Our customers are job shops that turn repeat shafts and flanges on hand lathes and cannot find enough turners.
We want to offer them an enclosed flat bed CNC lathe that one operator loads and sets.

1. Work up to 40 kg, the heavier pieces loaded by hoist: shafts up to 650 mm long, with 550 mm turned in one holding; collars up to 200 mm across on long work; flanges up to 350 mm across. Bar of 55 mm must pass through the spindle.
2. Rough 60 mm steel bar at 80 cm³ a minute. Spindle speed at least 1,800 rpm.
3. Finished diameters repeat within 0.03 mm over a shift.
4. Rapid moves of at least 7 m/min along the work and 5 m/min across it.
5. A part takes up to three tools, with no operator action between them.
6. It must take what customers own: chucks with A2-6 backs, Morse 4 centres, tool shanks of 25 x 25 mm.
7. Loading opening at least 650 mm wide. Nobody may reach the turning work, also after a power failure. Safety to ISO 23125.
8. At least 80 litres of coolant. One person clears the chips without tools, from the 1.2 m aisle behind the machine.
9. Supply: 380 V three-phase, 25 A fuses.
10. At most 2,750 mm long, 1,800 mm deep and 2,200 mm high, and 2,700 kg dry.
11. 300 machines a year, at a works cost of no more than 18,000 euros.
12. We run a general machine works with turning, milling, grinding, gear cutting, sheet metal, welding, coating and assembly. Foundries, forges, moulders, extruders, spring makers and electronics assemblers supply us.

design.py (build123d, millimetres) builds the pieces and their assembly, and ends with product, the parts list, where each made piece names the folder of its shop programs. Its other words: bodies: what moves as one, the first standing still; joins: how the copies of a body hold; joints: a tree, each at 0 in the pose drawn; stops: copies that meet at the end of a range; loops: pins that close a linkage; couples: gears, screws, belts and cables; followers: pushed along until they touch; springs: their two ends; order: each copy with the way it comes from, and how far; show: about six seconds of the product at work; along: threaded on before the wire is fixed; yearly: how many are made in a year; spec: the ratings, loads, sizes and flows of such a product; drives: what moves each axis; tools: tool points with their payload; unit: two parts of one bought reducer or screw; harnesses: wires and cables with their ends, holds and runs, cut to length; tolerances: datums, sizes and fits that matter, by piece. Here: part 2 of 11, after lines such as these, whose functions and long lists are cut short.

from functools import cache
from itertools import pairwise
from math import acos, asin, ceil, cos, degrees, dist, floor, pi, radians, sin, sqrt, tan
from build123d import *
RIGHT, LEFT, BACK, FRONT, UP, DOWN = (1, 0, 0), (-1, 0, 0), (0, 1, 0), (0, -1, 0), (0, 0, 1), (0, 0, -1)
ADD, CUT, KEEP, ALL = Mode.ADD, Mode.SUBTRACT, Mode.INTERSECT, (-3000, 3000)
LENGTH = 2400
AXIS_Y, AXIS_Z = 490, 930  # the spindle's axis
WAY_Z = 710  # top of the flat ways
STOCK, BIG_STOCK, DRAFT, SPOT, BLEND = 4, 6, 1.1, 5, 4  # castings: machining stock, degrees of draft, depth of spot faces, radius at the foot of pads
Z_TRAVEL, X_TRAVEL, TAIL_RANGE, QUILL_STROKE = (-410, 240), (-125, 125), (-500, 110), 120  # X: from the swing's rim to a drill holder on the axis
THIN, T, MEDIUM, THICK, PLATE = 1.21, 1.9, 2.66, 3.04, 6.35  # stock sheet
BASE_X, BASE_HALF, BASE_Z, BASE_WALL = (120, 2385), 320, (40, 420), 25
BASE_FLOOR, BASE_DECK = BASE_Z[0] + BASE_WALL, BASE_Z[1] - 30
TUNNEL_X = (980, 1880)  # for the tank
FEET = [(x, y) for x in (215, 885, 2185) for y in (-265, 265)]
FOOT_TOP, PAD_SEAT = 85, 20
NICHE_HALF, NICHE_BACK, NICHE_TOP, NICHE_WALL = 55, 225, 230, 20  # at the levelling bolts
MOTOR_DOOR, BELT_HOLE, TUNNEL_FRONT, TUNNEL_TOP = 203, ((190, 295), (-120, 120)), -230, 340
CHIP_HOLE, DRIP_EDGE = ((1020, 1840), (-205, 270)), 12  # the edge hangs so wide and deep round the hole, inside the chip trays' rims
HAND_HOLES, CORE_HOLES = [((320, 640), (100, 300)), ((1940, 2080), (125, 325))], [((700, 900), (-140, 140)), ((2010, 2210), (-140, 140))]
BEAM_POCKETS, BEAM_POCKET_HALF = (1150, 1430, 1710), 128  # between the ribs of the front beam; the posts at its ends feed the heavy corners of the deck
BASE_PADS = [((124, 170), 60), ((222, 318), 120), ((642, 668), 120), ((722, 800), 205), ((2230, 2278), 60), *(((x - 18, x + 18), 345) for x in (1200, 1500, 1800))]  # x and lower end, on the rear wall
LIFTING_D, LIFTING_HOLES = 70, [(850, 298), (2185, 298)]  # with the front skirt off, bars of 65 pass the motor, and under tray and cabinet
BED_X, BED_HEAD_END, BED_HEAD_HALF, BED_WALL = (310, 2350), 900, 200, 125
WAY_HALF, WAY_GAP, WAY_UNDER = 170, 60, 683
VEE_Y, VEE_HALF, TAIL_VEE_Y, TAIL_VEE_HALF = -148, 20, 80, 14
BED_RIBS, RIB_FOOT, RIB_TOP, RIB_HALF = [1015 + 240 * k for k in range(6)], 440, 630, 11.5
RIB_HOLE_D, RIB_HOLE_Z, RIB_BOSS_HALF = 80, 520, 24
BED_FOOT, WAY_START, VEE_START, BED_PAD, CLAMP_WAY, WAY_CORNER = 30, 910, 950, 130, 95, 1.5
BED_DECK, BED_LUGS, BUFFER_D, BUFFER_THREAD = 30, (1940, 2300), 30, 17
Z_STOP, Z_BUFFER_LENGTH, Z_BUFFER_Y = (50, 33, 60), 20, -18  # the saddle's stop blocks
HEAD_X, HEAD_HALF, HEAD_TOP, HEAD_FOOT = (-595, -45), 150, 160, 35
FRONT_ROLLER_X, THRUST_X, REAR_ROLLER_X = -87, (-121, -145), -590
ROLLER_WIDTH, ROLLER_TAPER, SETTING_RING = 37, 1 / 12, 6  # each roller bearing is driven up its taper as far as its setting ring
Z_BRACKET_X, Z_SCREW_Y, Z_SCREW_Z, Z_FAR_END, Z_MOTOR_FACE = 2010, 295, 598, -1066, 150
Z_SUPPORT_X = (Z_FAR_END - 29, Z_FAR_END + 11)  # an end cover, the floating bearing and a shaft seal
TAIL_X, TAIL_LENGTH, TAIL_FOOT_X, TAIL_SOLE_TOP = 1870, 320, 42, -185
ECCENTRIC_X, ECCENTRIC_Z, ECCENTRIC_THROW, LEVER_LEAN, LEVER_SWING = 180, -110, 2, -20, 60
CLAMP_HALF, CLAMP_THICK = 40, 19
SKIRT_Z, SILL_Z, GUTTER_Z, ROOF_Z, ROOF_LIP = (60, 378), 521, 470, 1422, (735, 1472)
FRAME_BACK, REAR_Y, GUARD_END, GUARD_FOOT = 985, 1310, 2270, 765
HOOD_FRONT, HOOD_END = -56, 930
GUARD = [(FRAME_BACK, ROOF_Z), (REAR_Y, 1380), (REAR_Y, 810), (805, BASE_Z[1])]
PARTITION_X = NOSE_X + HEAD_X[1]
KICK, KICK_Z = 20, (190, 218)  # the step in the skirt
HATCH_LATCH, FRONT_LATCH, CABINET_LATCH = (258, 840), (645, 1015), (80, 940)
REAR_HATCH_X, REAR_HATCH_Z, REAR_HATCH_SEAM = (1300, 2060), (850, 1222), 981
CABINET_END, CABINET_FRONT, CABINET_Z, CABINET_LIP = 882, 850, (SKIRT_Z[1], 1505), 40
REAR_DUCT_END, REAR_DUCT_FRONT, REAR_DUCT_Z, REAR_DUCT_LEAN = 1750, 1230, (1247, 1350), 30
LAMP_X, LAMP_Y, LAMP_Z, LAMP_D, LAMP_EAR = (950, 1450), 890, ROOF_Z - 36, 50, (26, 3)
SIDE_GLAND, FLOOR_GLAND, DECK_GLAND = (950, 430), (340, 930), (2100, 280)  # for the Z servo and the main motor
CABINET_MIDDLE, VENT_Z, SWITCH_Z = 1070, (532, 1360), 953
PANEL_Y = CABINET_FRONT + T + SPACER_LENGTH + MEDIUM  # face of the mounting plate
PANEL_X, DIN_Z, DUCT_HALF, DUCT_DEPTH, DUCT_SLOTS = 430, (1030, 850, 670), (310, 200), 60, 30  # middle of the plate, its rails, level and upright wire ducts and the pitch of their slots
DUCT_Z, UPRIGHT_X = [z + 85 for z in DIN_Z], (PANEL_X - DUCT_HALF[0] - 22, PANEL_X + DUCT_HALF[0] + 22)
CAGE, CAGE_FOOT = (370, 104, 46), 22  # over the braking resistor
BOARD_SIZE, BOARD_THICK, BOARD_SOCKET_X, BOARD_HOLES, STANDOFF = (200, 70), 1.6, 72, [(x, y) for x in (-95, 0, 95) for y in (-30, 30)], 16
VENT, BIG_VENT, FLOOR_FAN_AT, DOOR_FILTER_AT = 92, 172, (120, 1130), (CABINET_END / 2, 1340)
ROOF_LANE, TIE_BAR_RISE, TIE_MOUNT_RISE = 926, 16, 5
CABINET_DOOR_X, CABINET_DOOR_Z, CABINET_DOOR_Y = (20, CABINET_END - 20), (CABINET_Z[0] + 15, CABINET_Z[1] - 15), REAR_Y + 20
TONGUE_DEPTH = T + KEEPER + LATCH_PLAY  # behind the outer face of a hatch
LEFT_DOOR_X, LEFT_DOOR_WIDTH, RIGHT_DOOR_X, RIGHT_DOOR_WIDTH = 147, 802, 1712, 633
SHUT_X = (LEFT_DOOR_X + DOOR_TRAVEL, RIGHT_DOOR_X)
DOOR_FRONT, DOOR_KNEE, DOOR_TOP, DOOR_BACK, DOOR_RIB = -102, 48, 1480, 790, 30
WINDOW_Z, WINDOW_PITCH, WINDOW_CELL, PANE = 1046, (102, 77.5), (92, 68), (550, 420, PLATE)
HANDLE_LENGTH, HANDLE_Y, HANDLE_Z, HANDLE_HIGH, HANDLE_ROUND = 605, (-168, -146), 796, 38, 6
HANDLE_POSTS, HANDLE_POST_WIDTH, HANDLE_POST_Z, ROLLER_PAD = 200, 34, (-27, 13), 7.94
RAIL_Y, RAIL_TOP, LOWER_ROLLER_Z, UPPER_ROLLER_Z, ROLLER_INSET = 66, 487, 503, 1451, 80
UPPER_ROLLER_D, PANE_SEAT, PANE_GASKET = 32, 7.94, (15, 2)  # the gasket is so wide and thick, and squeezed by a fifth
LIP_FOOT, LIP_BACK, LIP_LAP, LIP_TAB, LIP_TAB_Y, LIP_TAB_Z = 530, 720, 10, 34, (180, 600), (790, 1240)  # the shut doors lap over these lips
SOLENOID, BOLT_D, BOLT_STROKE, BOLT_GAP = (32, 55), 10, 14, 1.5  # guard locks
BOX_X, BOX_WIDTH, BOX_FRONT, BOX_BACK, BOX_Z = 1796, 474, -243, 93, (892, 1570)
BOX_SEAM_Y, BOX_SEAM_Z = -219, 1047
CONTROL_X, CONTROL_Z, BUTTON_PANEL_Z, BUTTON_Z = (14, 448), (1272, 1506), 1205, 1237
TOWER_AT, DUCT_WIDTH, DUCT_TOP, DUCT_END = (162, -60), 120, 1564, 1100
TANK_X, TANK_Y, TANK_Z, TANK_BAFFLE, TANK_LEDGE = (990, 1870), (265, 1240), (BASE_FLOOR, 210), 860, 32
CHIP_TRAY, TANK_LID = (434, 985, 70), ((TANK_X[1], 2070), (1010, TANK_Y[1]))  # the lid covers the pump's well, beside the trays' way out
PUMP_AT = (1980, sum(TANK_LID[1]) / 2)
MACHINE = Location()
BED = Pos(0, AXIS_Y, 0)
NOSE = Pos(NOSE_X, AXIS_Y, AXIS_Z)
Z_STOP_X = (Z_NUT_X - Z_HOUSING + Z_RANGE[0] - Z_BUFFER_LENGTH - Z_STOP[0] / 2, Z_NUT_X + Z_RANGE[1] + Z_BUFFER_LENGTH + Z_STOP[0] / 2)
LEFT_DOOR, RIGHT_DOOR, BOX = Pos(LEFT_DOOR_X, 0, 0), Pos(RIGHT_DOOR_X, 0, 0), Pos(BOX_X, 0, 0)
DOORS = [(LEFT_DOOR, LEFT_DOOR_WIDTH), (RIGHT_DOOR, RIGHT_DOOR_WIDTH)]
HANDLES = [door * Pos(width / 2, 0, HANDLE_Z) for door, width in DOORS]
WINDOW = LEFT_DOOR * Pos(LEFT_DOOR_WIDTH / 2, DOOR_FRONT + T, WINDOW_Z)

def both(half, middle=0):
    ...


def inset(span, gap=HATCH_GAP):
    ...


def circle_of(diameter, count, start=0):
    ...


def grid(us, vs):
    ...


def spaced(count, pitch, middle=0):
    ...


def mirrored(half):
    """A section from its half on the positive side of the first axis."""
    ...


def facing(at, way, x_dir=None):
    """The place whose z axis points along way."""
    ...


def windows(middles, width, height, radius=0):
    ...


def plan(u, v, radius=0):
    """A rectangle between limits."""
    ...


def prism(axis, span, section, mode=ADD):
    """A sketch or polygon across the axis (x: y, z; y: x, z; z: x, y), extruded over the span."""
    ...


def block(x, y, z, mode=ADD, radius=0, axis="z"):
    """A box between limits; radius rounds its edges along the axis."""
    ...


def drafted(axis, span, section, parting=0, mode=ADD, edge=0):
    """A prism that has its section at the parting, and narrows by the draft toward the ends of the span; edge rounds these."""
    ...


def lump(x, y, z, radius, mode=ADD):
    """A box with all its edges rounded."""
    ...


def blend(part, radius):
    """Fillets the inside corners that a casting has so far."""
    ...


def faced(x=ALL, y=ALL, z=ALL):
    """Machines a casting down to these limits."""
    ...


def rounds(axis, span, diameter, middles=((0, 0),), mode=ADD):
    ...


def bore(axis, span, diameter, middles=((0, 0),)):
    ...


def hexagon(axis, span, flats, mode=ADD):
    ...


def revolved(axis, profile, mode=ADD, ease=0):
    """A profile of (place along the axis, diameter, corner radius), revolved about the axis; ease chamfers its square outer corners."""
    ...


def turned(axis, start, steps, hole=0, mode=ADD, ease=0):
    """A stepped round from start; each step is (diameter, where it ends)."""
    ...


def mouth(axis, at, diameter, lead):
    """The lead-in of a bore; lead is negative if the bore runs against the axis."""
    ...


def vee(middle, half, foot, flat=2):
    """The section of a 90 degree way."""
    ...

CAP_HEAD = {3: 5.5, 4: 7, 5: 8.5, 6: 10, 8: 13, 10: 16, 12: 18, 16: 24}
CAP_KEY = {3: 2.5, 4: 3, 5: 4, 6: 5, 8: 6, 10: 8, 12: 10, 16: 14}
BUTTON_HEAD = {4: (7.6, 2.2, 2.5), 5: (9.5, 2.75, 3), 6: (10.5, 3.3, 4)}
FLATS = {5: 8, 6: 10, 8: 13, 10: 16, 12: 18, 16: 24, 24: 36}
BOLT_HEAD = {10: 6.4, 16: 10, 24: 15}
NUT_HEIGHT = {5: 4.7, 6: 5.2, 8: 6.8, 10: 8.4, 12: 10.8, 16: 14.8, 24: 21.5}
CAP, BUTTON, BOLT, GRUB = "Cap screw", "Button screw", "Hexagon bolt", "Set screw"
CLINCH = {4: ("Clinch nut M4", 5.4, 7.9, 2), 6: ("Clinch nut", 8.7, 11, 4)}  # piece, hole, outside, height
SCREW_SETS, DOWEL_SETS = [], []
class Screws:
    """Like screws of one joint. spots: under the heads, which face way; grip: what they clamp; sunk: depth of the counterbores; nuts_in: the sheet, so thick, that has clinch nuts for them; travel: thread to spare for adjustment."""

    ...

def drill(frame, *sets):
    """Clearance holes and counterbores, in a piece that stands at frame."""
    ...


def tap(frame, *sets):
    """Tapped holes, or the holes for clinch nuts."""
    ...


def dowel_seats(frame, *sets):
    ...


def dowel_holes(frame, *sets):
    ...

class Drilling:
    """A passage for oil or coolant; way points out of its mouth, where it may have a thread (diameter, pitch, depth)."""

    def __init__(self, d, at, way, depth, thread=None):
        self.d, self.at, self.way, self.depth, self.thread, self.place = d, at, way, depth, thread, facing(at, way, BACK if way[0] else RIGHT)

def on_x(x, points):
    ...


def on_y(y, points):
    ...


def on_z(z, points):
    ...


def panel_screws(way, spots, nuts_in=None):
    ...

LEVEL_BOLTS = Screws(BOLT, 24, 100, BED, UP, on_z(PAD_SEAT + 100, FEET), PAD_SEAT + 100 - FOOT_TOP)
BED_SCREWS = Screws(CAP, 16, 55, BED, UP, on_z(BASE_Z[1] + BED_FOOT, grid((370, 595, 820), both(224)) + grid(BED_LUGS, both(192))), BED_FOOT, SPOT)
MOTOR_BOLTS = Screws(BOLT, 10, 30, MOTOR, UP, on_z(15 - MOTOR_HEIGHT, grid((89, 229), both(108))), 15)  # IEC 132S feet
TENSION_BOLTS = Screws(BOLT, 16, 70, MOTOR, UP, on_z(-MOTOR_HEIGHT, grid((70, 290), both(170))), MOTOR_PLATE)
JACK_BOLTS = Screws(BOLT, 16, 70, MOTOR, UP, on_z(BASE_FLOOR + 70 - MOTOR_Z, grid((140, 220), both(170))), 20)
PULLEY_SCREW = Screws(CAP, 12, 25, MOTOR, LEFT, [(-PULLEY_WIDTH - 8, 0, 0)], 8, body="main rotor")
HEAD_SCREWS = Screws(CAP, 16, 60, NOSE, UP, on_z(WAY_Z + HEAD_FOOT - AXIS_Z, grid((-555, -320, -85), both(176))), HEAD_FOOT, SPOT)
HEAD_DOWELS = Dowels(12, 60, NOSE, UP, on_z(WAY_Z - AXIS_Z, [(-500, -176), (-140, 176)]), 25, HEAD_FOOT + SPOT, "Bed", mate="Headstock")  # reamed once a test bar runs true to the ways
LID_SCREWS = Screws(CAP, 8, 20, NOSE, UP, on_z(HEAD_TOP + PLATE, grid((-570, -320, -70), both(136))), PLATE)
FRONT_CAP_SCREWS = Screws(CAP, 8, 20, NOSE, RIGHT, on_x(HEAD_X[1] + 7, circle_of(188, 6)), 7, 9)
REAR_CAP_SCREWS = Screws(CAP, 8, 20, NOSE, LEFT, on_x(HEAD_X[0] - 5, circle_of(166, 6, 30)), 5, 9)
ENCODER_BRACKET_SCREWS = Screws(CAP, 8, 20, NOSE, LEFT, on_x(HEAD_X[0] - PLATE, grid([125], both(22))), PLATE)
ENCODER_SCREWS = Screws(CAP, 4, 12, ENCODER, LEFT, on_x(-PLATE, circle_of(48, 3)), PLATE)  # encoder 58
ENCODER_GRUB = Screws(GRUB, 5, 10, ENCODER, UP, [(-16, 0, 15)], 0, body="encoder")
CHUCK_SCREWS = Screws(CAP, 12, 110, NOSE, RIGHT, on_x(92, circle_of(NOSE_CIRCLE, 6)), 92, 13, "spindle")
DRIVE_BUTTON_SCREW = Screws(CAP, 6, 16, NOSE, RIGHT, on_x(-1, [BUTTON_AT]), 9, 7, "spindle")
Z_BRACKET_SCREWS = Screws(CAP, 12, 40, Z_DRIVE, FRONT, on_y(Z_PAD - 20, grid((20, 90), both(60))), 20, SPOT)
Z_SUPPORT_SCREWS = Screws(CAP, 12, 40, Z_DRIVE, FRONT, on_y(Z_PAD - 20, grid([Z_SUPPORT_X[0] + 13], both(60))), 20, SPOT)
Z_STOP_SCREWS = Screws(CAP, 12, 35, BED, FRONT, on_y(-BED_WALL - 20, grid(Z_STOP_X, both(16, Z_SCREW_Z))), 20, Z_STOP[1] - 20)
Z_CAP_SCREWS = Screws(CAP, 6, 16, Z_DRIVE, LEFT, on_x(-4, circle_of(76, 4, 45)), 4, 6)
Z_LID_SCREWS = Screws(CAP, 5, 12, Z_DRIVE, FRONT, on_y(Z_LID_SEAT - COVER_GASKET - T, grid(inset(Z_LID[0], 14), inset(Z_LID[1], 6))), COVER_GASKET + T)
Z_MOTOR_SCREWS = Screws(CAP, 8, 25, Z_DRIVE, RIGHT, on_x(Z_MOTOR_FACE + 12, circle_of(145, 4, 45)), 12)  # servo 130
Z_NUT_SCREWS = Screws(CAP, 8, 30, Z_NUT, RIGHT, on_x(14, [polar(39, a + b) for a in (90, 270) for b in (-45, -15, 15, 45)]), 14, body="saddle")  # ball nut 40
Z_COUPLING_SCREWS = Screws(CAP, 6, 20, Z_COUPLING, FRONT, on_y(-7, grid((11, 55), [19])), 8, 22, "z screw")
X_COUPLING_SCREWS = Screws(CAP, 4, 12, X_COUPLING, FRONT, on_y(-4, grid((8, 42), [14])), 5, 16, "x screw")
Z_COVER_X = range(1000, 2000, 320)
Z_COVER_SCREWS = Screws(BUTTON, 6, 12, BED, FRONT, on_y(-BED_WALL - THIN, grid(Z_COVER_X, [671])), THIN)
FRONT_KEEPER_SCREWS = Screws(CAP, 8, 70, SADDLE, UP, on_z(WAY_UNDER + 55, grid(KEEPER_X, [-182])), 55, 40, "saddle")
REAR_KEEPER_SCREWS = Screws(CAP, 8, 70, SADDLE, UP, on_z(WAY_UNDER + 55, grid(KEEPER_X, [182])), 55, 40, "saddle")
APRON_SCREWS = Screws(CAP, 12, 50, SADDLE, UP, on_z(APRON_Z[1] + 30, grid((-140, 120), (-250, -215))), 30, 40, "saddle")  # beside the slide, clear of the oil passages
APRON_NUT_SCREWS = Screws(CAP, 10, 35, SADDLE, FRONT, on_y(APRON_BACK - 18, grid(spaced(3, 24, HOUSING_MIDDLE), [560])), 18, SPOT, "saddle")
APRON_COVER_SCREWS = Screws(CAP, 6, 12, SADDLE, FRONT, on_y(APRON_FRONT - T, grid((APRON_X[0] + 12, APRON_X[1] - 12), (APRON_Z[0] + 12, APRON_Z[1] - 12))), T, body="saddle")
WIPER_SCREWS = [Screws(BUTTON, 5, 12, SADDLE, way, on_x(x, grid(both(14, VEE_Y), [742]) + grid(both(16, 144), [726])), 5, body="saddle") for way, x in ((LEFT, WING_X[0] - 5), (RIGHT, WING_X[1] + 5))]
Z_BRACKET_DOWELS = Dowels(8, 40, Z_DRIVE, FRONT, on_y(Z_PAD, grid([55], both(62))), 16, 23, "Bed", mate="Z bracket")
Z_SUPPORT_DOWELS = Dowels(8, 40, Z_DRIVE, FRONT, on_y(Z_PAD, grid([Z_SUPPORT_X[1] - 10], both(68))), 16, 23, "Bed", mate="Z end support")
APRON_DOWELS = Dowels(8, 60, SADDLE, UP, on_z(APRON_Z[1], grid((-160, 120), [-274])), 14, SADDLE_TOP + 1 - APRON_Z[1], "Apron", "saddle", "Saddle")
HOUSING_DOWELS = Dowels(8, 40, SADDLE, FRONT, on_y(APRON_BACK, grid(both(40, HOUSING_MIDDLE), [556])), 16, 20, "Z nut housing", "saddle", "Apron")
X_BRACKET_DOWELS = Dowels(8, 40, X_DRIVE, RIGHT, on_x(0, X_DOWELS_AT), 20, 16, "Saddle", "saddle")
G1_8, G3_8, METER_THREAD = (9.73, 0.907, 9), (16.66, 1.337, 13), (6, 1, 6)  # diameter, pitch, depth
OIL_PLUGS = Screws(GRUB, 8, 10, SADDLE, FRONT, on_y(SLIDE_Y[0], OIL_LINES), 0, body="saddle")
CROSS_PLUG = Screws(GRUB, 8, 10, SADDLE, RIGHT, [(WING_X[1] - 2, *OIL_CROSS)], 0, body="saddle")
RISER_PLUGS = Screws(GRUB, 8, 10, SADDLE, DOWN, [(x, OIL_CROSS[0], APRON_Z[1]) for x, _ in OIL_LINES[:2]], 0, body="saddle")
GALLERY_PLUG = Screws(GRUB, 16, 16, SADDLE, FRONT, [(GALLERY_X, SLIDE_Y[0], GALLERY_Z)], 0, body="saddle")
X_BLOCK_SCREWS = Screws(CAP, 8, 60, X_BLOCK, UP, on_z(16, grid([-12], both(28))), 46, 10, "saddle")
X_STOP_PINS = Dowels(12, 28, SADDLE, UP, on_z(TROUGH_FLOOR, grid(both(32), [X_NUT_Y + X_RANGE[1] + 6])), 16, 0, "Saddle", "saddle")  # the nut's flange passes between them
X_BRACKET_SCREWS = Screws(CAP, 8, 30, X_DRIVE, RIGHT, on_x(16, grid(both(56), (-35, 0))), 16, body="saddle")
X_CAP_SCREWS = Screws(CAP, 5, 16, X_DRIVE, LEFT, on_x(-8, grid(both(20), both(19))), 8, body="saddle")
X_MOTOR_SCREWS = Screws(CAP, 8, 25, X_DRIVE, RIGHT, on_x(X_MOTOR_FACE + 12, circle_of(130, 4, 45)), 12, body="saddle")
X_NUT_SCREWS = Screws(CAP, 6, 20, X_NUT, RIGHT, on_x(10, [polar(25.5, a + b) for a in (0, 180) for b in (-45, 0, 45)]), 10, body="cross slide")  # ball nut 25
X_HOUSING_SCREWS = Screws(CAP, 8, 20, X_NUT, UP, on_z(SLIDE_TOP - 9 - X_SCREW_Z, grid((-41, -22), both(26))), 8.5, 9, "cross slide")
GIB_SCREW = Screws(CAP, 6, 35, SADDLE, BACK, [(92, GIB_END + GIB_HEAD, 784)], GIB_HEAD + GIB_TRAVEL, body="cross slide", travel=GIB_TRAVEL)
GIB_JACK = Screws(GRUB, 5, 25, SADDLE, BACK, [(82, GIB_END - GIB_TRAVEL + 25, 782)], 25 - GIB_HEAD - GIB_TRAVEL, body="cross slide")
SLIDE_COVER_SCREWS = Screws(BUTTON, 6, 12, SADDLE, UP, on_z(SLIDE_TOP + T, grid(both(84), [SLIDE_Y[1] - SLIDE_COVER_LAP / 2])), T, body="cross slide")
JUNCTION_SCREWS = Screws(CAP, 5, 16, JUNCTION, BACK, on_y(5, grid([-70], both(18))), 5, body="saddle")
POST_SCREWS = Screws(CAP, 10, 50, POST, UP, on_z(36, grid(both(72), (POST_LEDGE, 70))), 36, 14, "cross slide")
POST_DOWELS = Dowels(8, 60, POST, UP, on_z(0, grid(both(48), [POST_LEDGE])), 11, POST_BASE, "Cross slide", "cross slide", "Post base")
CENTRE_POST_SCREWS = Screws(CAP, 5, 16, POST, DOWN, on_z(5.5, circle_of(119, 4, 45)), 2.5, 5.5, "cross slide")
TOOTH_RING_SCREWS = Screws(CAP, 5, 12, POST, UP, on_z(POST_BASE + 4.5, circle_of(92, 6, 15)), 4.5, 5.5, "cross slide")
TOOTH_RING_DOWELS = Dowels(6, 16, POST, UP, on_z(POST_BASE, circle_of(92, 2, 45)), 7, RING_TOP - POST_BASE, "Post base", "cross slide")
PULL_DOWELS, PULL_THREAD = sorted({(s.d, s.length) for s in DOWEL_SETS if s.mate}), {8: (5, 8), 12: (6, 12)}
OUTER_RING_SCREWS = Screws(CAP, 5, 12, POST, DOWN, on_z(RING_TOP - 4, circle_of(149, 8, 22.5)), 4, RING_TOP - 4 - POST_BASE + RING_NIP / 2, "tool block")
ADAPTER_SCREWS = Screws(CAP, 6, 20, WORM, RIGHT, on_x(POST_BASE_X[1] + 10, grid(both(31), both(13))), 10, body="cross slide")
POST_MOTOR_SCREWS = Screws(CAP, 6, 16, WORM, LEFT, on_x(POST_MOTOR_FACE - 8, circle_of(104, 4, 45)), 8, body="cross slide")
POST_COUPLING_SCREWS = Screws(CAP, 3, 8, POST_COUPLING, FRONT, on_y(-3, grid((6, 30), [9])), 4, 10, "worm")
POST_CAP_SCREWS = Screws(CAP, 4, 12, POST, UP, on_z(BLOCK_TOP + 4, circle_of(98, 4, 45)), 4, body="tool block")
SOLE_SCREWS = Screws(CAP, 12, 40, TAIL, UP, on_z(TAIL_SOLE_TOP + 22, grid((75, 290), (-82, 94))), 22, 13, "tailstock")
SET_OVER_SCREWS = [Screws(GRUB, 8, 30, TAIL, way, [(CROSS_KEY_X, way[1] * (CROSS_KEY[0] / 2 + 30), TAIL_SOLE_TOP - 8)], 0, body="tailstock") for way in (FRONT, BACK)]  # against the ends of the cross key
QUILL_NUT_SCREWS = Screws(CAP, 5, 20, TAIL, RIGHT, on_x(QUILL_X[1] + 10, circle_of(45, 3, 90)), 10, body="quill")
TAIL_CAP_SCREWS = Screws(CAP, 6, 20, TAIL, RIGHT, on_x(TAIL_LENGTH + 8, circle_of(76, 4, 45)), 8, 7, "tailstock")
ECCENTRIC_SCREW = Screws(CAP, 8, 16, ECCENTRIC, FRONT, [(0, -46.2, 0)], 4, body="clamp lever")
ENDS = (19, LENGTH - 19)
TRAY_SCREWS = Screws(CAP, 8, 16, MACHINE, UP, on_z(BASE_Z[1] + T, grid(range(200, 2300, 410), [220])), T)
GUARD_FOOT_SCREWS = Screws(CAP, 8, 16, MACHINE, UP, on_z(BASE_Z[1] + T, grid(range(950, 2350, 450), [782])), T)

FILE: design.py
BELT_FLOOR_SCREWS = panel_screws(UP, on_z(BASE_Z[1] + T, [(142, 258), *grid((142, 500, 860), [793])]))
MOTOR_COVER_SCREWS = panel_screws(UP, on_z(BASE_Z[1] + T, grid([142], both(170, AXIS_Y))))
BAY_COVER_SCREWS = panel_screws(BACK, on_y(AXIS_Y + BASE_HALF + T, grid(inset(HAND_HOLES[0][0], -13), (140, 280))))
END_DAM_SCREWS = panel_screws(UP, on_z(BASE_Z[1] + T, grid([BED_X[1] + 13], spaced(4, 160, AXIS_Y + 15))))
PARTITION_SCREWS = panel_screws(RIGHT, on_x(PARTITION_X + T, grid(both(125, AXIS_Y), both(135, AXIS_Z))))
PARTITION_TOP_SCREWS = panel_screws(UP, on_z(ROOF_Z, grid([PARTITION_X - 18], (150, 400, 650))), "Partition-1")
HOOD_FOOT_SCREWS = panel_screws(DOWN, on_z(GUTTER_Z - T, grid((60, 450, 840), [116])), "Hood-1")
HOOD_TOP_SCREWS = panel_screws(UP, on_z(ROOF_Z + T, grid((60, 450, 840), [757])), "Hood-1")
LIP_SCREWS = [panel_screws(way, on_x(HOOD_END - 20, spots), "Hood lip-1") for way, spots in ((BACK, grid([HOOD_FRONT + T], LIP_TAB_Z)), (DOWN, grid(LIP_TAB_Y, [ROOF_Z - T])))]
RIM_FOOT_SCREW = panel_screws(DOWN, [(LENGTH - 26, 116, GUTTER_Z - T)], "End rim-1")
RIM_TOP_SCREW = panel_screws(UP, [(LENGTH - 20, 757, ROOF_Z + T)], "End rim-1")
LEFT_PANEL_SCREWS = panel_screws(FRONT, on_y(0, grid(ENDS[:1], (390, 456))), "Left end panel-1")
LEFT_PANEL_REAR_SCREWS = panel_screws(BACK, on_y(CABINET_FRONT + T, grid([22], (500, 850, 1200))), "Left end panel-1")
RIGHT_PANEL_SCREWS = panel_screws(RIGHT, on_x(LENGTH, grid([928], (620, 990, 1360))), "Corner post-1")
ROOF_SCREWS = panel_screws(UP, on_z(ROOF_Z + T, grid(range(940, 2250, 425), [962])), "Splash guard-1")
GUARD_SIDE_SCREWS = panel_screws(RIGHT, on_x(CABINET_END + T, grid([REAR_Y - 24], (870, 1035, 1200))), "Cabinet shell-1")
UPPER_COVER_STUDS, LOWER_COVER_STUDS = (grid(inset(REAR_HATCH_X, -15), z) for z in ((1005, 1205), (860, 960)))
SKIRT_SCREWS = Screws(CAP, 6, 12, MACHINE, FRONT, on_y(-T, grid(range(75, LENGTH, 750), [358])), T, nuts_in="Front tray-1")
SKIRT_END_SCREWS = [Screws(CAP, 6, 12, MACHINE, FRONT, [(x, -T, 340), (x, KICK - T, 146)], T, nuts_in=f"{side} skirt-1") for x, side in zip(ENDS, ("Left", "Right"))]
SKIRT_TOP_SCREWS = [panel_screws(way, on_x(x, grid((153, 797), [364]))) for way, x in ((LEFT, 0), (RIGHT, LENGTH))]
REAR_SKIRT_MIDDLE = 205
SKIRT_REAR_SCREWS = [panel_screws(way, on_x(x, grid([910], both(85, REAR_SKIRT_MIDDLE))), f"Rear skirt-{k}") for way, x, k in ((LEFT, 0, 1), (RIGHT, LENGTH, 2))]
REAR_SKIRT_SCREWS = panel_screws(BACK, on_y(AXIS_Y + BASE_HALF + T, grid((146, LENGTH - 146), both(130, REAR_SKIRT_MIDDLE))))
OIL_PUMP_SCREWS = Screws(CAP, 6, 12, MACHINE, LEFT, on_x(GUARD_END, grid((1070, 1215), [1203])), T)
LAMP_SCREWS = Screws(BUTTON, 6, 12, MACHINE, DOWN, on_z(ROOF_Z - LAMP_EAR[1], grid(inset(LAMP_X, -15), both(14, LAMP_Y))), LAMP_EAR[1], nuts_in="Roof beam-1")
REAR_DUCT_SCREWS = panel_screws(BACK, on_y(REAR_Y, grid((930, 1320, 1710), [REAR_DUCT_Z[1] + 13]) + grid((930, 1240), [REAR_DUCT_Z[0] - 13])), "Rear duct-1")
CLIPS = [BED * Pos(x, BASE_HALF, 360) for x in (1200, 1500, 1800)]
CLIP_HOLE, GUARD_TOP = (0, 1.5, 26), Vector(0, *GUARD[1]) - Vector(0, *GUARD[0])
CLIP_SCREWS = Screws(BUTTON, 6, 12, MACHINE, BACK, [(at * Pos(CLIP_HOLE)).position for at in CLIPS], CLIP_HOLE[1])
TOP_CLIPS = [facing(Vector(x, *GUARD[0]) + GUARD_TOP * 0.75, -GUARD_TOP, RIGHT) for x in (1220, 1540)]  # the second is at the middle of the right door's travel
TOP_CLIP_SCREWS = [Screws(BUTTON, 6, 12, at, BACK, [CLIP_HOLE], CLIP_HOLE[1], nuts_in="Splash guard-1") for at in TOP_CLIPS]
DOOR_BUFFERS = [(LEFT_DOOR_X - 10, 762), (RIGHT_DOOR_X + RIGHT_DOOR_WIDTH + 10, 762)]
DOOR_SENSORS = [(x + width - ROLLER_INSET, UPPER_ROLLER_Z) for x, (_, width) in zip(SHUT_X, DOORS)]
DOOR_LOCKS = [(x + ROLLER_INSET - (UPPER_ROLLER_D + BOLT_D) / 2 - BOLT_GAP, UPPER_ROLLER_Z) for x in SHUT_X]
HANDLE_SCREWS = [Screws(CAP, 8, 60, handle, BACK, on_y(DOOR_FRONT + T, grid(both(HANDLE_POSTS), [0])), DOOR_FRONT + T - HANDLE_Y[1], body=body) for handle, body in zip(HANDLES, ("left door", "right door"))]
SURROUND = (PANE[0] + 48, PANE[1] + 48)
WINDOW_SCREWS = Screws(BUTTON, 5, 8, WINDOW, BACK, on_y(PANE_SEAT + MEDIUM, grid(range(-255, 256, 170), both(PANE[1] / 2 + 12))), MEDIUM, body="left door")

# Cabinet
CABINET_BRACKETS = [Pos(x, AXIS_Y + BASE_HALF, CABINET_Z[0]) for x in (230, 730)]
BRACKET_SCREWS = [Screws(CAP, 12, 25, at, BACK, on_y(PLATE, grid([38], (-45, -125))), PLATE) for at in CABINET_BRACKETS]
CABINET_SCREWS = [Screws(CAP, 8, 16, at, UP, on_z(T, grid([38], (62, 478))), T) for at in CABINET_BRACKETS]  # next to the front wall and the rear lip
SPACERS = grid(both(366, PANEL_X), (670, 1050, 1430))
MOUNTING_SCREWS = Screws(CAP, 8, 16, MACHINE, BACK, on_y(PANEL_Y, SPACERS), MEDIUM)
INVERTER, SERVO_DRIVES = Pos(220, PANEL_Y, 1290), [Pos(x, PANEL_Y, 1290) for x in (490, 640)]
INVERTER_SCREWS = Screws(CAP, 5, 12, INVERTER, BACK, on_y(5, grid(both(65), both(133))), 5)
DRIVE_SCREWS = [Screws(CAP, 5, 12, at, BACK, on_y(5, grid([0], both(108))), 5) for at in SERVO_DRIVES]
DIN_RAILS = [Pos(PANEL_X, PANEL_Y, z) for z in DIN_Z]
DIN_SCREWS = [Screws(BUTTON, 5, 10, at, BACK, on_y(1, grid((-290, 0, 290), [0])), 1) for at in DIN_RAILS]
WIRE_DUCTS, UPRIGHTS = [Pos(PANEL_X, PANEL_Y, z) for z in DUCT_Z], [Pos(x, PANEL_Y, DUCT_Z[1]) * Rot(0, 90, 0) for x in UPRIGHT_X]
DUCT_SCREWS = [Screws(BUTTON, 5, 10, at, BACK, on_y(2, grid(both(half - 60), [0])), 2) for ducts, half in zip((WIRE_DUCTS, UPRIGHTS), DUCT_HALF) for at in ducts]
BOARD = facing((610, PANEL_Y - MEDIUM + STANDOFF, DIN_Z[1]), BACK, RIGHT)
BOARD_SCREWS = Screws(CAP, 3, 8, BOARD, UP, on_z(BOARD_THICK, BOARD_HOLES), BOARD_THICK)
STANDOFFS = [BOARD * Pos(x, y, -STANDOFF) for x, y in BOARD_HOLES]
PLATE_THREADS = [INVERTER_SCREWS, *DRIVE_SCREWS, *DIN_SCREWS, *DUCT_SCREWS]
TRANSFORMER = Pos(510, 1090, CABINET_Z[0] + T)
TRANSFORMER_SCREWS = Screws(CAP, 6, 12, TRANSFORMER, UP, on_z(3, grid(both(120), both(76))), 3, nuts_in="Cabinet floor-1")
VENTS = [*(Pos(0, CABINET_MIDDLE, z) for z in VENT_Z), Pos(*FLOOR_FAN_AT, CABINET_Z[0]) * Rot(0, -90, 0), Pos(DOOR_FILTER_AT[0], CABINET_DOOR_Y, DOOR_FILTER_AT[1]) * Rot(0, 0, -90)]
VENT_SCREWS = [Screws(CAP, 4, 8, at, LEFT, on_x(-4, grid(both(size / 2 + 8), both(size / 2 + 8))), 4, 6, body, f"Cabinet {sheet}-1")
               for at, size, body, sheet in zip(VENTS, (VENT, VENT, BIG_VENT, BIG_VENT), ("frame", "frame", "frame", "cabinet door"), ("shell", "shell", "floor", "door"))]
RESISTOR, RESISTOR_LEAD = Pos(425, 1070, CABINET_Z[1]), (-65, -15, 0)
RESISTOR_SCREWS = Screws(CAP, 4, 8, RESISTOR, UP, on_z(3, grid(both(160), both(25))), 3, nuts_in="Cabinet roof-1")
CAGE_SCREWS = Screws(BUTTON, 4, 8, RESISTOR, UP, on_z(T, grid(both(140), both(CAGE[1] / 2 + CAGE_FOOT - 8))), T, nuts_in="Cabinet roof-1")
INLET_AT = (42, 1130)
RING = 1  # a ring terminal is so thick
CABLE_GLANDS = {  # copy, nut, thread, place
    "lamp": ("Cable gland-1", "Panel nut M16-3", 16, facing((CABINET_END, LAMP_Y, LAMP_Z), RIGHT)),
    "pump": ("Cable gland-2", "Panel nut M16-4", 16, facing((CABINET_END, 1050, 560), RIGHT)),
    "encoder": ("Cable gland-3", "Panel nut M16-5", 16, facing((827, CABINET_FRONT, 1100), FRONT)),
    "hatches": ("Hatch gland-1", "Panel nut M16-6", 16, facing((827, CABINET_FRONT, 1350), FRONT)),
    "roof": ("Roof gland-1", "Panel nut M25-1", 25, facing((CABINET_END, ROOF_LANE, 1445), RIGHT)),
}
*SMALL_GLANDS, HATCH_GLAND, ROOF_GLAND = (at for *_, at in CABLE_GLANDS.values())
EARTH_STUDS = {  # the sheet, and the place on its far face
    "cabinet": ("Cabinet shell", facing((26, CABINET_FRONT, 760), BACK, UP)),
    "to base": ("Cabinet shell", facing((260, CABINET_FRONT + T, 520), FRONT, DOWN)),
    "to door": ("Cabinet shell", facing((CABINET_END, 1230, 620), LEFT, DOWN)),
    "to panel": ("Cabinet shell", facing((CABINET_END, 1140, 600), LEFT, UP)),
    "door": ("Cabinet door", facing((770, CABINET_DOOR_Y, 620), FRONT, DOWN)),
    "box": ("Right door", BOX * facing((70, DOOR_FRONT + T, 1250), FRONT, UP)),
    "panel": ("Control door", BOX * facing((376, BOX_FRONT, BUTTON_Z - 10), BACK, DOWN)),
}
EARTH_SCREW = Screws(BUTTON, 6, 12, MACHINE, UP, [(200, 750, BASE_Z[1] + RING)], RING)

LATCHES = [facing((0, *HATCH_LATCH), LEFT, DOWN), facing((FRONT_LATCH[0], HOOD_FRONT, FRONT_LATCH[1]), FRONT, DOWN), facing((CABINET_LATCH[0], CABINET_DOOR_Y, CABINET_LATCH[1]), BACK, DOWN)]
LATCH_BODIES = ["end latch", "front latch", "cabinet latch"]
TONGUE_SCREWS = [Screws(BUTTON, 5, 10, at, DOWN, [(0, 0, -TONGUE_DEPTH - THICK)], 0, body=body) for at, body in zip(LATCHES, LATCH_BODIES)]

# Control box
BOX_HINGES = [BOX * Pos(-6, BOX_SEAM_Y, z) for z in (1121, 1492)]
BOX_HINGE_SCREWS = [Screws(CAP, 4, 6, at, LEFT, on_x(4, grid([13], both(11))), 2, 4, "right door", "Box left side-1") for at in BOX_HINGES]
LEAF_SCREWS = [Screws(CAP, 4, 6, at, LEFT, on_x(4, grid([-12], both(11))), 2, 4, "control door", "Control door-1") for at in BOX_HINGES]
CONTROL_EDGE = (CONTROL_X[0] + 7, CONTROL_X[1] - 7)
CONTROL_SCREWS = Screws(CAP, 4, 6, BOX, FRONT, on_y(BOX_FRONT - 2, grid(CONTROL_EDGE, (CONTROL_Z[0] + 8, CONTROL_Z[1] - 8))), 2, 4, "control door", "Control door-1")
BUTTON_PANEL_SCREWS = Screws(BUTTON, 4, 8, BOX, FRONT, on_y(BOX_FRONT - THICK, grid(CONTROL_EDGE, (BUTTON_PANEL_Z + 8, CONTROL_Z[0] - 9))), THICK, body="control door", nuts_in="Control door-1")
TOWER = BOX * Pos(*TOWER_AT, BOX_Z[1])
TOWER_SCREWS = Screws(CAP, 5, 12, TOWER, DOWN, on_z(-T, circle_of(54, 3, 90)), T, body="right door")
CATCH = BOX * Pos(BOX_WIDTH - T, BOX_FRONT + T, 1310)
CATCH_SCREWS = Screws(BUTTON, 4, 8, CATCH, RIGHT, on_x(T, grid([36], both(14))), T, body="right door")

# Coolant tank
TANK_LID_SCREWS = Screws(BUTTON, 6, 12, MACHINE, UP, on_z(TANK_Z[1] + THICK, grid(PUMP_AT[:1], inset(TANK_LID[1], 18))), THICK, nuts_in="Pump well-1")
PUMP = Pos(*PUMP_AT, TANK_Z[1] + THICK)
PUMP_SCREWS = Screws(CAP, 6, 20, PUMP, UP, on_z(10, circle_of(132, 4, 45)), 10, nuts_in="Tank lid-1", thick=THICK)
PUMP_PORT = Drilling(12, (0, 72, 28), BACK, 72, G3_8)


# ---------------------------------------------------------------- standard parts
@cache
def make_screw(kind, d, length):
    with BuildPart() as part:
        if kind == CAP:
            head = CAP_HEAD[d]
            revolved("z", [(-length, 0), (-length, d), (0, d), (0, head), (0.9 * d, head), (d, head - 0.2 * d), (d, 0)])
            hexagon("z", (0.45 * d, d), CAP_KEY[d], CUT)
        elif kind == BUTTON:
            head, high, key = BUTTON_HEAD[d]
            revolved("z", [(-length, 0), (-length, d), (0, d), (0, head), (0.3 * high, 0.96 * head), (high, 0.5 * head), (high, 0)])
            hexagon("z", (0.4 * high, high), key, CUT)
        elif kind == BOLT:
            rounds("z", (-length, 0), d)
            hexagon("z", (0, BOLT_HEAD[d]), FLATS[d])
        else:
            rounds("z", (-length, 0), d)
            hexagon("z", (-0.39 * length, 0), d / 2, CUT)
    return part.part


def dowels(d, length):
    make = make_pull_dowel if (d, length) in PULL_DOWELS else make_pin
    return [place * Pos(0, 0, length - s.seat) * Rot(180, 0, 0) * make(d, length) for s in DOWEL_SETS if (s.d, s.length) == (d, length) for place in s.places]


def screws(kind, d, length):
    """All copies of one size."""
    return [place * make_screw(kind, d, length) for s in SCREW_SETS if (s.kind, s.d, s.length) == (kind, d, length) for place in s.places]


@cache
def make_nut(d, flats=None, height=None):
    with BuildPart() as part:
        hexagon("z", (0, height or NUT_HEIGHT[d]), flats or FLATS[d])
        bore("z", (0, 30), d)
    return part.part


@cache
def make_clinch_nut(d):
    _, hole, outside, height = CLINCH[d]
    with BuildPart() as part:
        turned("z", -0.9, [(hole, 0), (outside, height)], d)
    return part.part


@cache
def make_pin(d, length):
    with BuildPart() as part:
        rounds("z", (0, length), d)
        chamfer(part.edges().filter_by(GeomType.CIRCLE).sort_by(Axis.Z)[-1], 0.5)
    return part.part


def make_pull_dowel(d, length):
    """ISO 8733, tapped at its outer end for the puller."""
    size, depth = PULL_THREAD[d]
    with BuildPart() as part:
        add(make_pin(d, length))
        bore("z", (0, depth), size)
    return part.part


@cache
def make_ring(inside, outside, width, ease=0):
    """A spacer or washer along x."""
    with BuildPart() as part:
        turned("x", 0, [(outside, width)], inside, ease=ease)
    return part.part


SHAFT_SEALS, SEAL_WIDTH = {"X": (22, 32), "Z": (38, 52), "Support": (32, 52)}, 7  # DIN 3760: shaft and bore


def make_shaft_seal(axis):
    """Drawn as shaft and bore squeeze it."""
    shaft, outside = SHAFT_SEALS[axis]
    with BuildPart() as part:
        revolved("x", [(0, shaft + 2), (0, outside), (SEAL_WIDTH, outside), (SEAL_WIDTH, shaft + 2), (2, shaft)])
    return part.part


CIRCLIPS = {25: (23.9, 1.2), 15: (14.3, 1)}  # DIN 471: groove and thickness


def make_circlip(shaft):
    groove, thick = CIRCLIPS[shaft]
    with BuildPart() as part:
        rounds("x", (-thick, 0), 1.18 * shaft, [(0, -0.5)])
        block((-thick, 0), both(4.5), (groove / 2 - 2, groove / 2 + 3.6), radius=1.5, axis="x")
        bore("x", (-thick, 0), groove)
        bore("x", (-thick, 0), 1.7, grid(both(2.6), [groove / 2 + 1.7]))
        block((-thick, 0), both(0.8), (0, shaft), CUT)
    return part.part


@cache
def make_washer(inside, outside, thick):
    with BuildPart() as part:
        turned("z", 0, [(outside, thick)], inside)
    return part.part


@cache
def make_inner_ring(inside, outside, width, taper=0):
    race = inside + 0.32 * (outside - inside)
    with BuildPart() as part:
        revolved("x", [(0, inside), (0, race), (width, race), (width, inside + width * taper)])
    return part.part


@cache
def make_outer_ring(inside, outside, width):
    """With the room of the balls or rollers."""
    small, large = inside + 0.32 * (outside - inside) + 0.06, outside - 0.3 * (outside - inside)
    with BuildPart() as part:
        turned("x", 0, [(outside, width)], small)
        bore("x", (0, 0.3), large)
        bore("x", (width - 0.3, width), large)
    return part.part


@cache
def make_locknut(thread, outside, width):
    with BuildPart() as part:
        turned("x", 0, [(outside, width)], thread)
        prism("x", (0, width), windows(circle_of(outside, 4), 3 + outside / 16, 3 + outside / 16), CUT)
    return part.part

@cache
def make_key(length, width, height):
    """A parallel key along x, standing on z = 0."""
    with BuildPart() as part:
        prism("z", (0, height), windows([(0, 0)], length, width, width / 2))
    return part.part


@cache
def make_buffer(d, length, thread, stud):
    with BuildPart() as part:
        turned("z", -stud, [(thread, 0), (d, length)])
    return part.part


BEARINGS = {"NN3020K": (100, 150, 37), "7020": (100, 150, 24), "NN3018K": (90, 140, 37), "7206": (30, 62, 16), "3205": (25, 52, 20.6), "7203": (17, 40, 12), "3202": (15, 35, 15.9), "6201": (12, 32, 10)}
SEALED = ("7206", "3205", "7203", "3202")  # the feed screws' bearings have two lip seals each, and are greased for life
LOCKNUTS = {"KMK20": (100, 130, 20), "KMK16": (80, 105, 18), "KMK6": (30, 45, 9), "KMK5": (25, 38, 9), "KMK3": (17, 28, 9)}  # a set screw presses an insert on the thread; drawn without these


# ---------------------------------------------------------------- base and bed
def base_casting():
    """Hollow, in one piece: motor bay, tank tunnel under the chip opening, tail bay"""
    deck, inside, out, room = BASE_Z[1] + BIG_STOCK, BASE_HALF - BASE_WALL - 4, BASE_HALF + 20, (BASE_FLOOR, BASE_DECK)
    niches = [Pos(x, 0, 0) * Rot(0, 0, 180 * (y < 0)) for x, y in FEET]
    with BuildPart() as bays:
        block(inset(BASE_X, BASE_WALL + 4), both(inside), room)
        block(inset(TUNNEL_X, -BASE_WALL), ALL, ALL, CUT)
        prism("z", (0, NICHE_TOP + NICHE_WALL), windows(FEET, 2 * (NICHE_HALF + NICHE_WALL), 2 * (FEET[-1][1] - NICHE_BACK + NICHE_WALL)), CUT)
        fillet(bays.edges(), 12)
    with BuildPart() as part:
        drafted("z", (BASE_Z[0], deck), plan(BASE_X, both(BASE_HALF - 1), 25), deck, edge=6)
        for x, low in BASE_PADS:
            drafted("z", (low, deck), plan(x, (inside - 20, BASE_HALF + STOCK + (deck - low) / 50)), deck)
        blend(part, BLEND)
        add(bays.part, mode=CUT)
        lump(TUNNEL_X, (TUNNEL_FRONT, out), (BASE_FLOOR, TUNNEL_TOP), 5, CUT)
        drafted("z", (TUNNEL_TOP - DRIP_EDGE, TUNNEL_TOP), plan(*(inset(span, -DRIP_EDGE) for span in CHIP_HOLE), 20 + DRIP_EDGE), TUNNEL_TOP, edge=3)
        fillet(part.edges(Select.LAST).group_by(Axis.Z)[-1], BLEND)
        drafted("z", (TUNNEL_TOP - DRIP_EDGE, deck), plan(*CHIP_HOLE, 20), deck, CUT)
        block((BASE_X[0], BASE_X[0] + 50), both(MOTOR_DOOR), (BASE_FLOOR, BASE_DECK - 5), CUT, 20, "x")
        drafted("z", (BASE_DECK - 5, deck), plan(*BELT_HOLE, 20), deck, CUT)
        for x, z in HAND_HOLES:
            block(x, both(out), z, CUT, 40, "y")
        for x, y in CORE_HOLES:
            drafted("z", (BASE_Z[0], BASE_FLOOR), plan(x, y, 40), BASE_FLOOR, CUT)
        with Locations(*[(x, 0, 0) for x in BEAM_POCKETS]):
            drafted("y", (-out, -255), plan(both(BEAM_POCKET_HALF), room, 20), -out, CUT, 8)
        with Locations(*niches):
            drafted("y", (NICHE_BACK, out), plan(both(NICHE_HALF + 1), (FOOT_TOP + 4, NICHE_TOP + 2), 14), out, CUT, 6)
            lump(both(30), (NICHE_BACK + 12, out), (FOOT_TOP, FOOT_TOP + 20), 5, CUT)  # level under the locknut
    return part.part


BASE_THREADS = (BED_SCREWS, TRAY_SCREWS, GUARD_FOOT_SCREWS, BELT_FLOOR_SCREWS, MOTOR_COVER_SCREWS, BAY_COVER_SCREWS, END_DAM_SCREWS, EARTH_SCREW, REAR_SKIRT_SCREWS, CLIP_SCREWS, *BRACKET_SCREWS)


def make_base():
    with BuildPart() as part:
        add(base_casting())
        faced(y=(ALL[0], BASE_HALF), z=(0, BASE_Z[1]))
        bore("y", both(BASE_HALF), LIFTING_D, LIFTING_HOLES)
        bore("z", (BASE_DECK, BASE_Z[1]), 32, [(DECK_GLAND[0], DECK_GLAND[1] - AXIS_Y)])  # M32 x 1.5
        tap(BED, LEVEL_BOLTS, TENSION_BOLTS, *BASE_THREADS)
    return part.part


@cache
def make_levelling_pad():
    with BuildPart() as part:
        revolved("z", [(0, 0), (0, 90), (12, 90), (PAD_SEAT + 5, 45), (PAD_SEAT + 5, 24.5), (PAD_SEAT, 24.5), (PAD_SEAT, 0)])
        chamfer(part.faces().sort_by(Axis.Z)[0].edges(), 1)
    return part.part


TAIL_BUFFERS = [(TAIL_X + ECCENTRIC_X + end + side * (CLAMP_HALF + BUFFER_D / 2), 0) for end, side in zip(TAIL_RANGE, (-1, 1))]
SCREW_PADS, PAD_FOOT = [(Z_BRACKET_X + Z_SUPPORT_X[0] - 5, Z_BRACKET_X + Z_SUPPORT_X[1]), (Z_BRACKET_X, Z_BRACKET_X + 115)], Z_SCREW_Z - 84  # for the long screw's support and bracket
VEES, BED_CHAMBERS = [(VEE_Y, VEE_HALF), (TAIL_VEE_Y, TAIL_VEE_HALF)], grid(((330, 597), (613, 880)), [both(BED_HEAD_HALF - 25)])


def bed_rib(buffer):
    """Under a buffer of the tailstock it swells to a boss, which ends at the core hole."""
    plain = [(RIB_HALF, -110), (RIB_HALF, 110)]
    boss = [(RIB_HALF, -32, 20), (RIB_BOSS_HALF, -12, 15), (RIB_BOSS_HALF, 12, 15), (RIB_HALF, 32, 20)]
    height = (RIB_FOOT, RIB_TOP + STOCK * buffer)
    with BuildPart() as part:
        if buffer:
            drafted("z", height, mirrored([plain[0], *boss, plain[1]]), RIB_FOOT, edge=4)
            faced(z=(RIB_HOLE_Z, ALL[1]))
        drafted("z", height, mirrored(plain), RIB_FOOT, edge=4)
        bore("x", ALL, RIB_HOLE_D, [(0, RIB_HOLE_Z)])
    return part.part


def bed_casting():
    """A box under the headstock, then two walls with ribs between them."""
    foot, top, under, wall, flange_top = BASE_Z[1] - BIG_STOCK, WAY_Z + BIG_STOCK, WAY_UNDER - BIG_STOCK, BED_WALL - 3, BASE_Z[1] + BED_FOOT + 2
    outer = [(wall + 18, foot), (wall + 18, foot + 48, 8), (wall, foot + 66, 12), (wall, under, 6), (WAY_HALF + BIG_STOCK, under, 3), (WAY_HALF + BIG_STOCK, top)]
    inner = [(96, foot - 20), (101, under, 6), (WAY_GAP - BIG_STOCK, under, 3), (WAY_GAP - BIG_STOCK, top + 20)]
    with BuildPart() as channel:
        prism("x", (BED_HEAD_END + 5, BED_X[1]), mirrored(inner))
        fillet(channel.faces().sort_by(Axis.X)[0].edges(), 5)
    with BuildPart() as part:
        drafted("z", (foot, top), plan(inset((BED_X[0], BED_HEAD_END), -5), both(BED_HEAD_HALF + 5), 20), foot)
        prism("x", (BED_HEAD_END - 10, BED_X[1]), mirrored(outer))
        drafted("z", (foot, flange_top), plan((340, 850), both(243), 15), foot, edge=4)
        with Locations(*[(x, 0, 0) for x in BED_LUGS]):
            drafted("z", (foot, flange_top), plan(both(35), both(212), 15), foot, edge=4)
        blend(part, 5)
        for x in SCREW_PADS:
            block(x, (-BED_PAD - BIG_STOCK, -wall), (PAD_FOOT, WAY_UNDER), radius=5, axis="y")
        prism("y", (-BED_WALL - STOCK, -wall), windows(grid(Z_COVER_X, [WAY_UNDER]), 24, 48, 10))
        prism("y", (-BED_PAD, -wall), windows(grid(Z_STOP_X, [Z_SCREW_Z]), Z_STOP[0] + 10, Z_STOP[2] + 10, 8))
        blend(part, 3)
        add(channel.part, mode=CUT)
        for x in BED_RIBS:
            add(Pos(x, 0, 0) * bed_rib((x, 0) in TAIL_BUFFERS))
        block((BED_X[1] - 2 * RIB_HALF, BED_X[1]), both(110), (RIB_FOOT, RIB_TOP))
        blend(part, 10)
        for x, y in BED_CHAMBERS:
            drafted("z", (foot, WAY_Z - BED_DECK), plan(x, y, 30), foot, CUT, 12)
        bore("x", (BED_RIBS[0] - 20, BED_X[1]), RIB_HOLE_D, [(0, RIB_HOLE_Z)])  # core holes, which also take slings
        for middle, half in VEES:
            prism("x", (WAY_START, BED_X[1]), vee(middle, half + 3, top, 5))
        prism("y", ALL, [(WAY_START, top), (VEE_START, top + VEE_HALF + BIG_STOCK), (WAY_START, top + VEE_HALF + BIG_STOCK)], CUT)
    return part.part


def over_ways(stock=0):
    """The room over the ways: the saddle takes the front vee and rear flat, the tailstock the inner pair."""
    crests = [vee(middle, half + stock * (sqrt(2) - 1), WAY_Z + stock, 2 + stock * sqrt(2)) for middle, half in VEES]
    return [(-200, WAY_Z + stock), *(crest[k] for crest in crests for k in (0, 3, 2, 1)), (200, WAY_Z + stock), (200, WAY_Z + 40), (-200, WAY_Z + 40)]


def under_way(side, wall, edge, foot=PAD_FOOT - 6):
    """The room along a way's edge and under it, as far as the wall; its corner is chamfered against cracks."""
    out = 1 if edge > wall else -1
    section = [(wall, foot), (wall, WAY_UNDER - WAY_CORNER), (wall + out * WAY_CORNER, WAY_UNDER), (edge, WAY_UNDER), (edge, WAY_Z + 40), (edge + out * 50, WAY_Z + 40), (edge + out * 50, foot)]
    return [(side * y, z) for y, z in section]


WAY_EDGES = [*(((WAY_START, BED_X[1]), section) for side in (-1, 1) for section in (under_way(side, BED_PAD, WAY_HALF), under_way(side, CLAMP_WAY, WAY_GAP, WAY_UNDER - 25))),
             ((SCREW_PADS[0][1], SCREW_PADS[1][0]), under_way(-1, BED_WALL, WAY_HALF))]  # x and section; the last is the seat of the screw cover and the stop blocks
BED_THREADS = (HEAD_SCREWS, Z_BRACKET_SCREWS, Z_SUPPORT_SCREWS, Z_STOP_SCREWS, Z_COVER_SCREWS)


def make_bed():
    with BuildPart() as part:
        add(bed_casting())
        faced(z=(BASE_Z[1], ALL[1]))
        block((0, VEE_START), ALL, (WAY_Z, ALL[1]), CUT)
        prism("x", (VEE_START, BED_X[1]), over_ways(), CUT)
        for x, section in WAY_EDGES:
            prism("x", x, section, CUT)
        bore("z", (RIB_TOP, RIB_TOP + STOCK), BUFFER_D + 4, TAIL_BUFFERS)
        bore("z", (RIB_TOP - BUFFER_THREAD, RIB_TOP), 8, TAIL_BUFFERS)
        drill(BED, BED_SCREWS)
        tap(BED, *BED_THREADS)
        dowel_seats(BED, HEAD_DOWELS, Z_BRACKET_DOWELS, Z_SUPPORT_DOWELS)
    return part.part


# ---------------------------------------------------------------- headstock and main drive
HEAD_SOLE, HEAD_ROOM, HEAD_LIFTING = WAY_Z - AXIS_Z, ((HEAD_X[0] + 32, HEAD_X[1] - 36), both(HEAD_HALF - 23)), (40, (-320, 105))
HEAD_BORE = [(140, REAR_ROLLER_X + ROLLER_WIDTH), (128, -300), (138, THRUST_X[1]), (150, HEAD_X[1])]


def headstock_casting():
    spare = BIG_STOCK
    length, sole, foot, top = inset(HEAD_X, -spare), HEAD_SOLE - spare, HEAD_SOLE + HEAD_FOOT + 3, HEAD_TOP + spare
    boss_d, bosses = 206, ((THRUST_X[1] - 15, HEAD_X[1]), (HEAD_X[0], REAR_ROLLER_X + 56))
    with BuildPart() as part:
        drafted("y", both(BED_HEAD_HALF), plan(length, (sole, top), 10), edge=5)
        for side in (-1, 1):
            prism("x", ALL, [(side * HEAD_HALF, top), (side * HEAD_HALF, foot, 8), (side * 250, foot - 2), (side * 250, top)], CUT)
        drafted("z", (HEAD_SOLE + 28, top), plan(*HEAD_ROOM, 12), top, CUT, 10)
        for start, end in bosses:
            revolved("x", [(start, 0), (start, boss_d, 4), (end, boss_d, 4), (end, 0)])
        blend(part, 6)
        for boss in bosses:
            block(inset(boss, 9), both(11), (HEAD_SOLE, 0), radius=5)
        blend(part, BLEND)
        turned("x", length[0], [(128 - 2 * BIG_STOCK, -300), (138 - 2 * BIG_STOCK, length[1])], mode=CUT)
    return part.part


HEAD_THREADS = (LID_SCREWS, FRONT_CAP_SCREWS, REAR_CAP_SCREWS, ENCODER_BRACKET_SCREWS, PARTITION_SCREWS)


def make_headstock():
    with BuildPart() as part:
        add(headstock_casting())
        faced(x=HEAD_X, z=(HEAD_SOLE, HEAD_TOP))
        turned("x", HEAD_X[0], HEAD_BORE, mode=CUT)
        mouth("x", HEAD_X[0], HEAD_BORE[0][0], 0.8)
        mouth("x", HEAD_X[1], HEAD_BORE[-1][0], -0.8)
        bore("y", both(HEAD_HALF), HEAD_LIFTING[0], HEAD_LIFTING[1:])
        dowel_holes(NOSE, HEAD_DOWELS)
        drill(NOSE, HEAD_SCREWS)
        tap(NOSE, *HEAD_THREADS)
    return part.part


def make_headstock_lid():
    with BuildPart() as part:
        block((HEAD_X[0] + 5, HEAD_X[1] - 5), both(HEAD_HALF), (HEAD_TOP, HEAD_TOP + PLATE), radius=10)
        drill(NOSE, LID_SCREWS)
    return part.part


SPINDLE_KEY_X, SPINDLE_KEY_Z, SPINDLE_KEY, BUTTON_D, BUTTON_DEPTH = -667, 37.5, (90, 22, 9), 19.05, 10
HUB_KEYWAY, MOTOR_KEYWAY = (SPINDLE_KEY[1], SPINDLE_KEY_Z + SPINDLE_KEY[2] + 0.3), (10, 22.3)  # width, and top from the axis
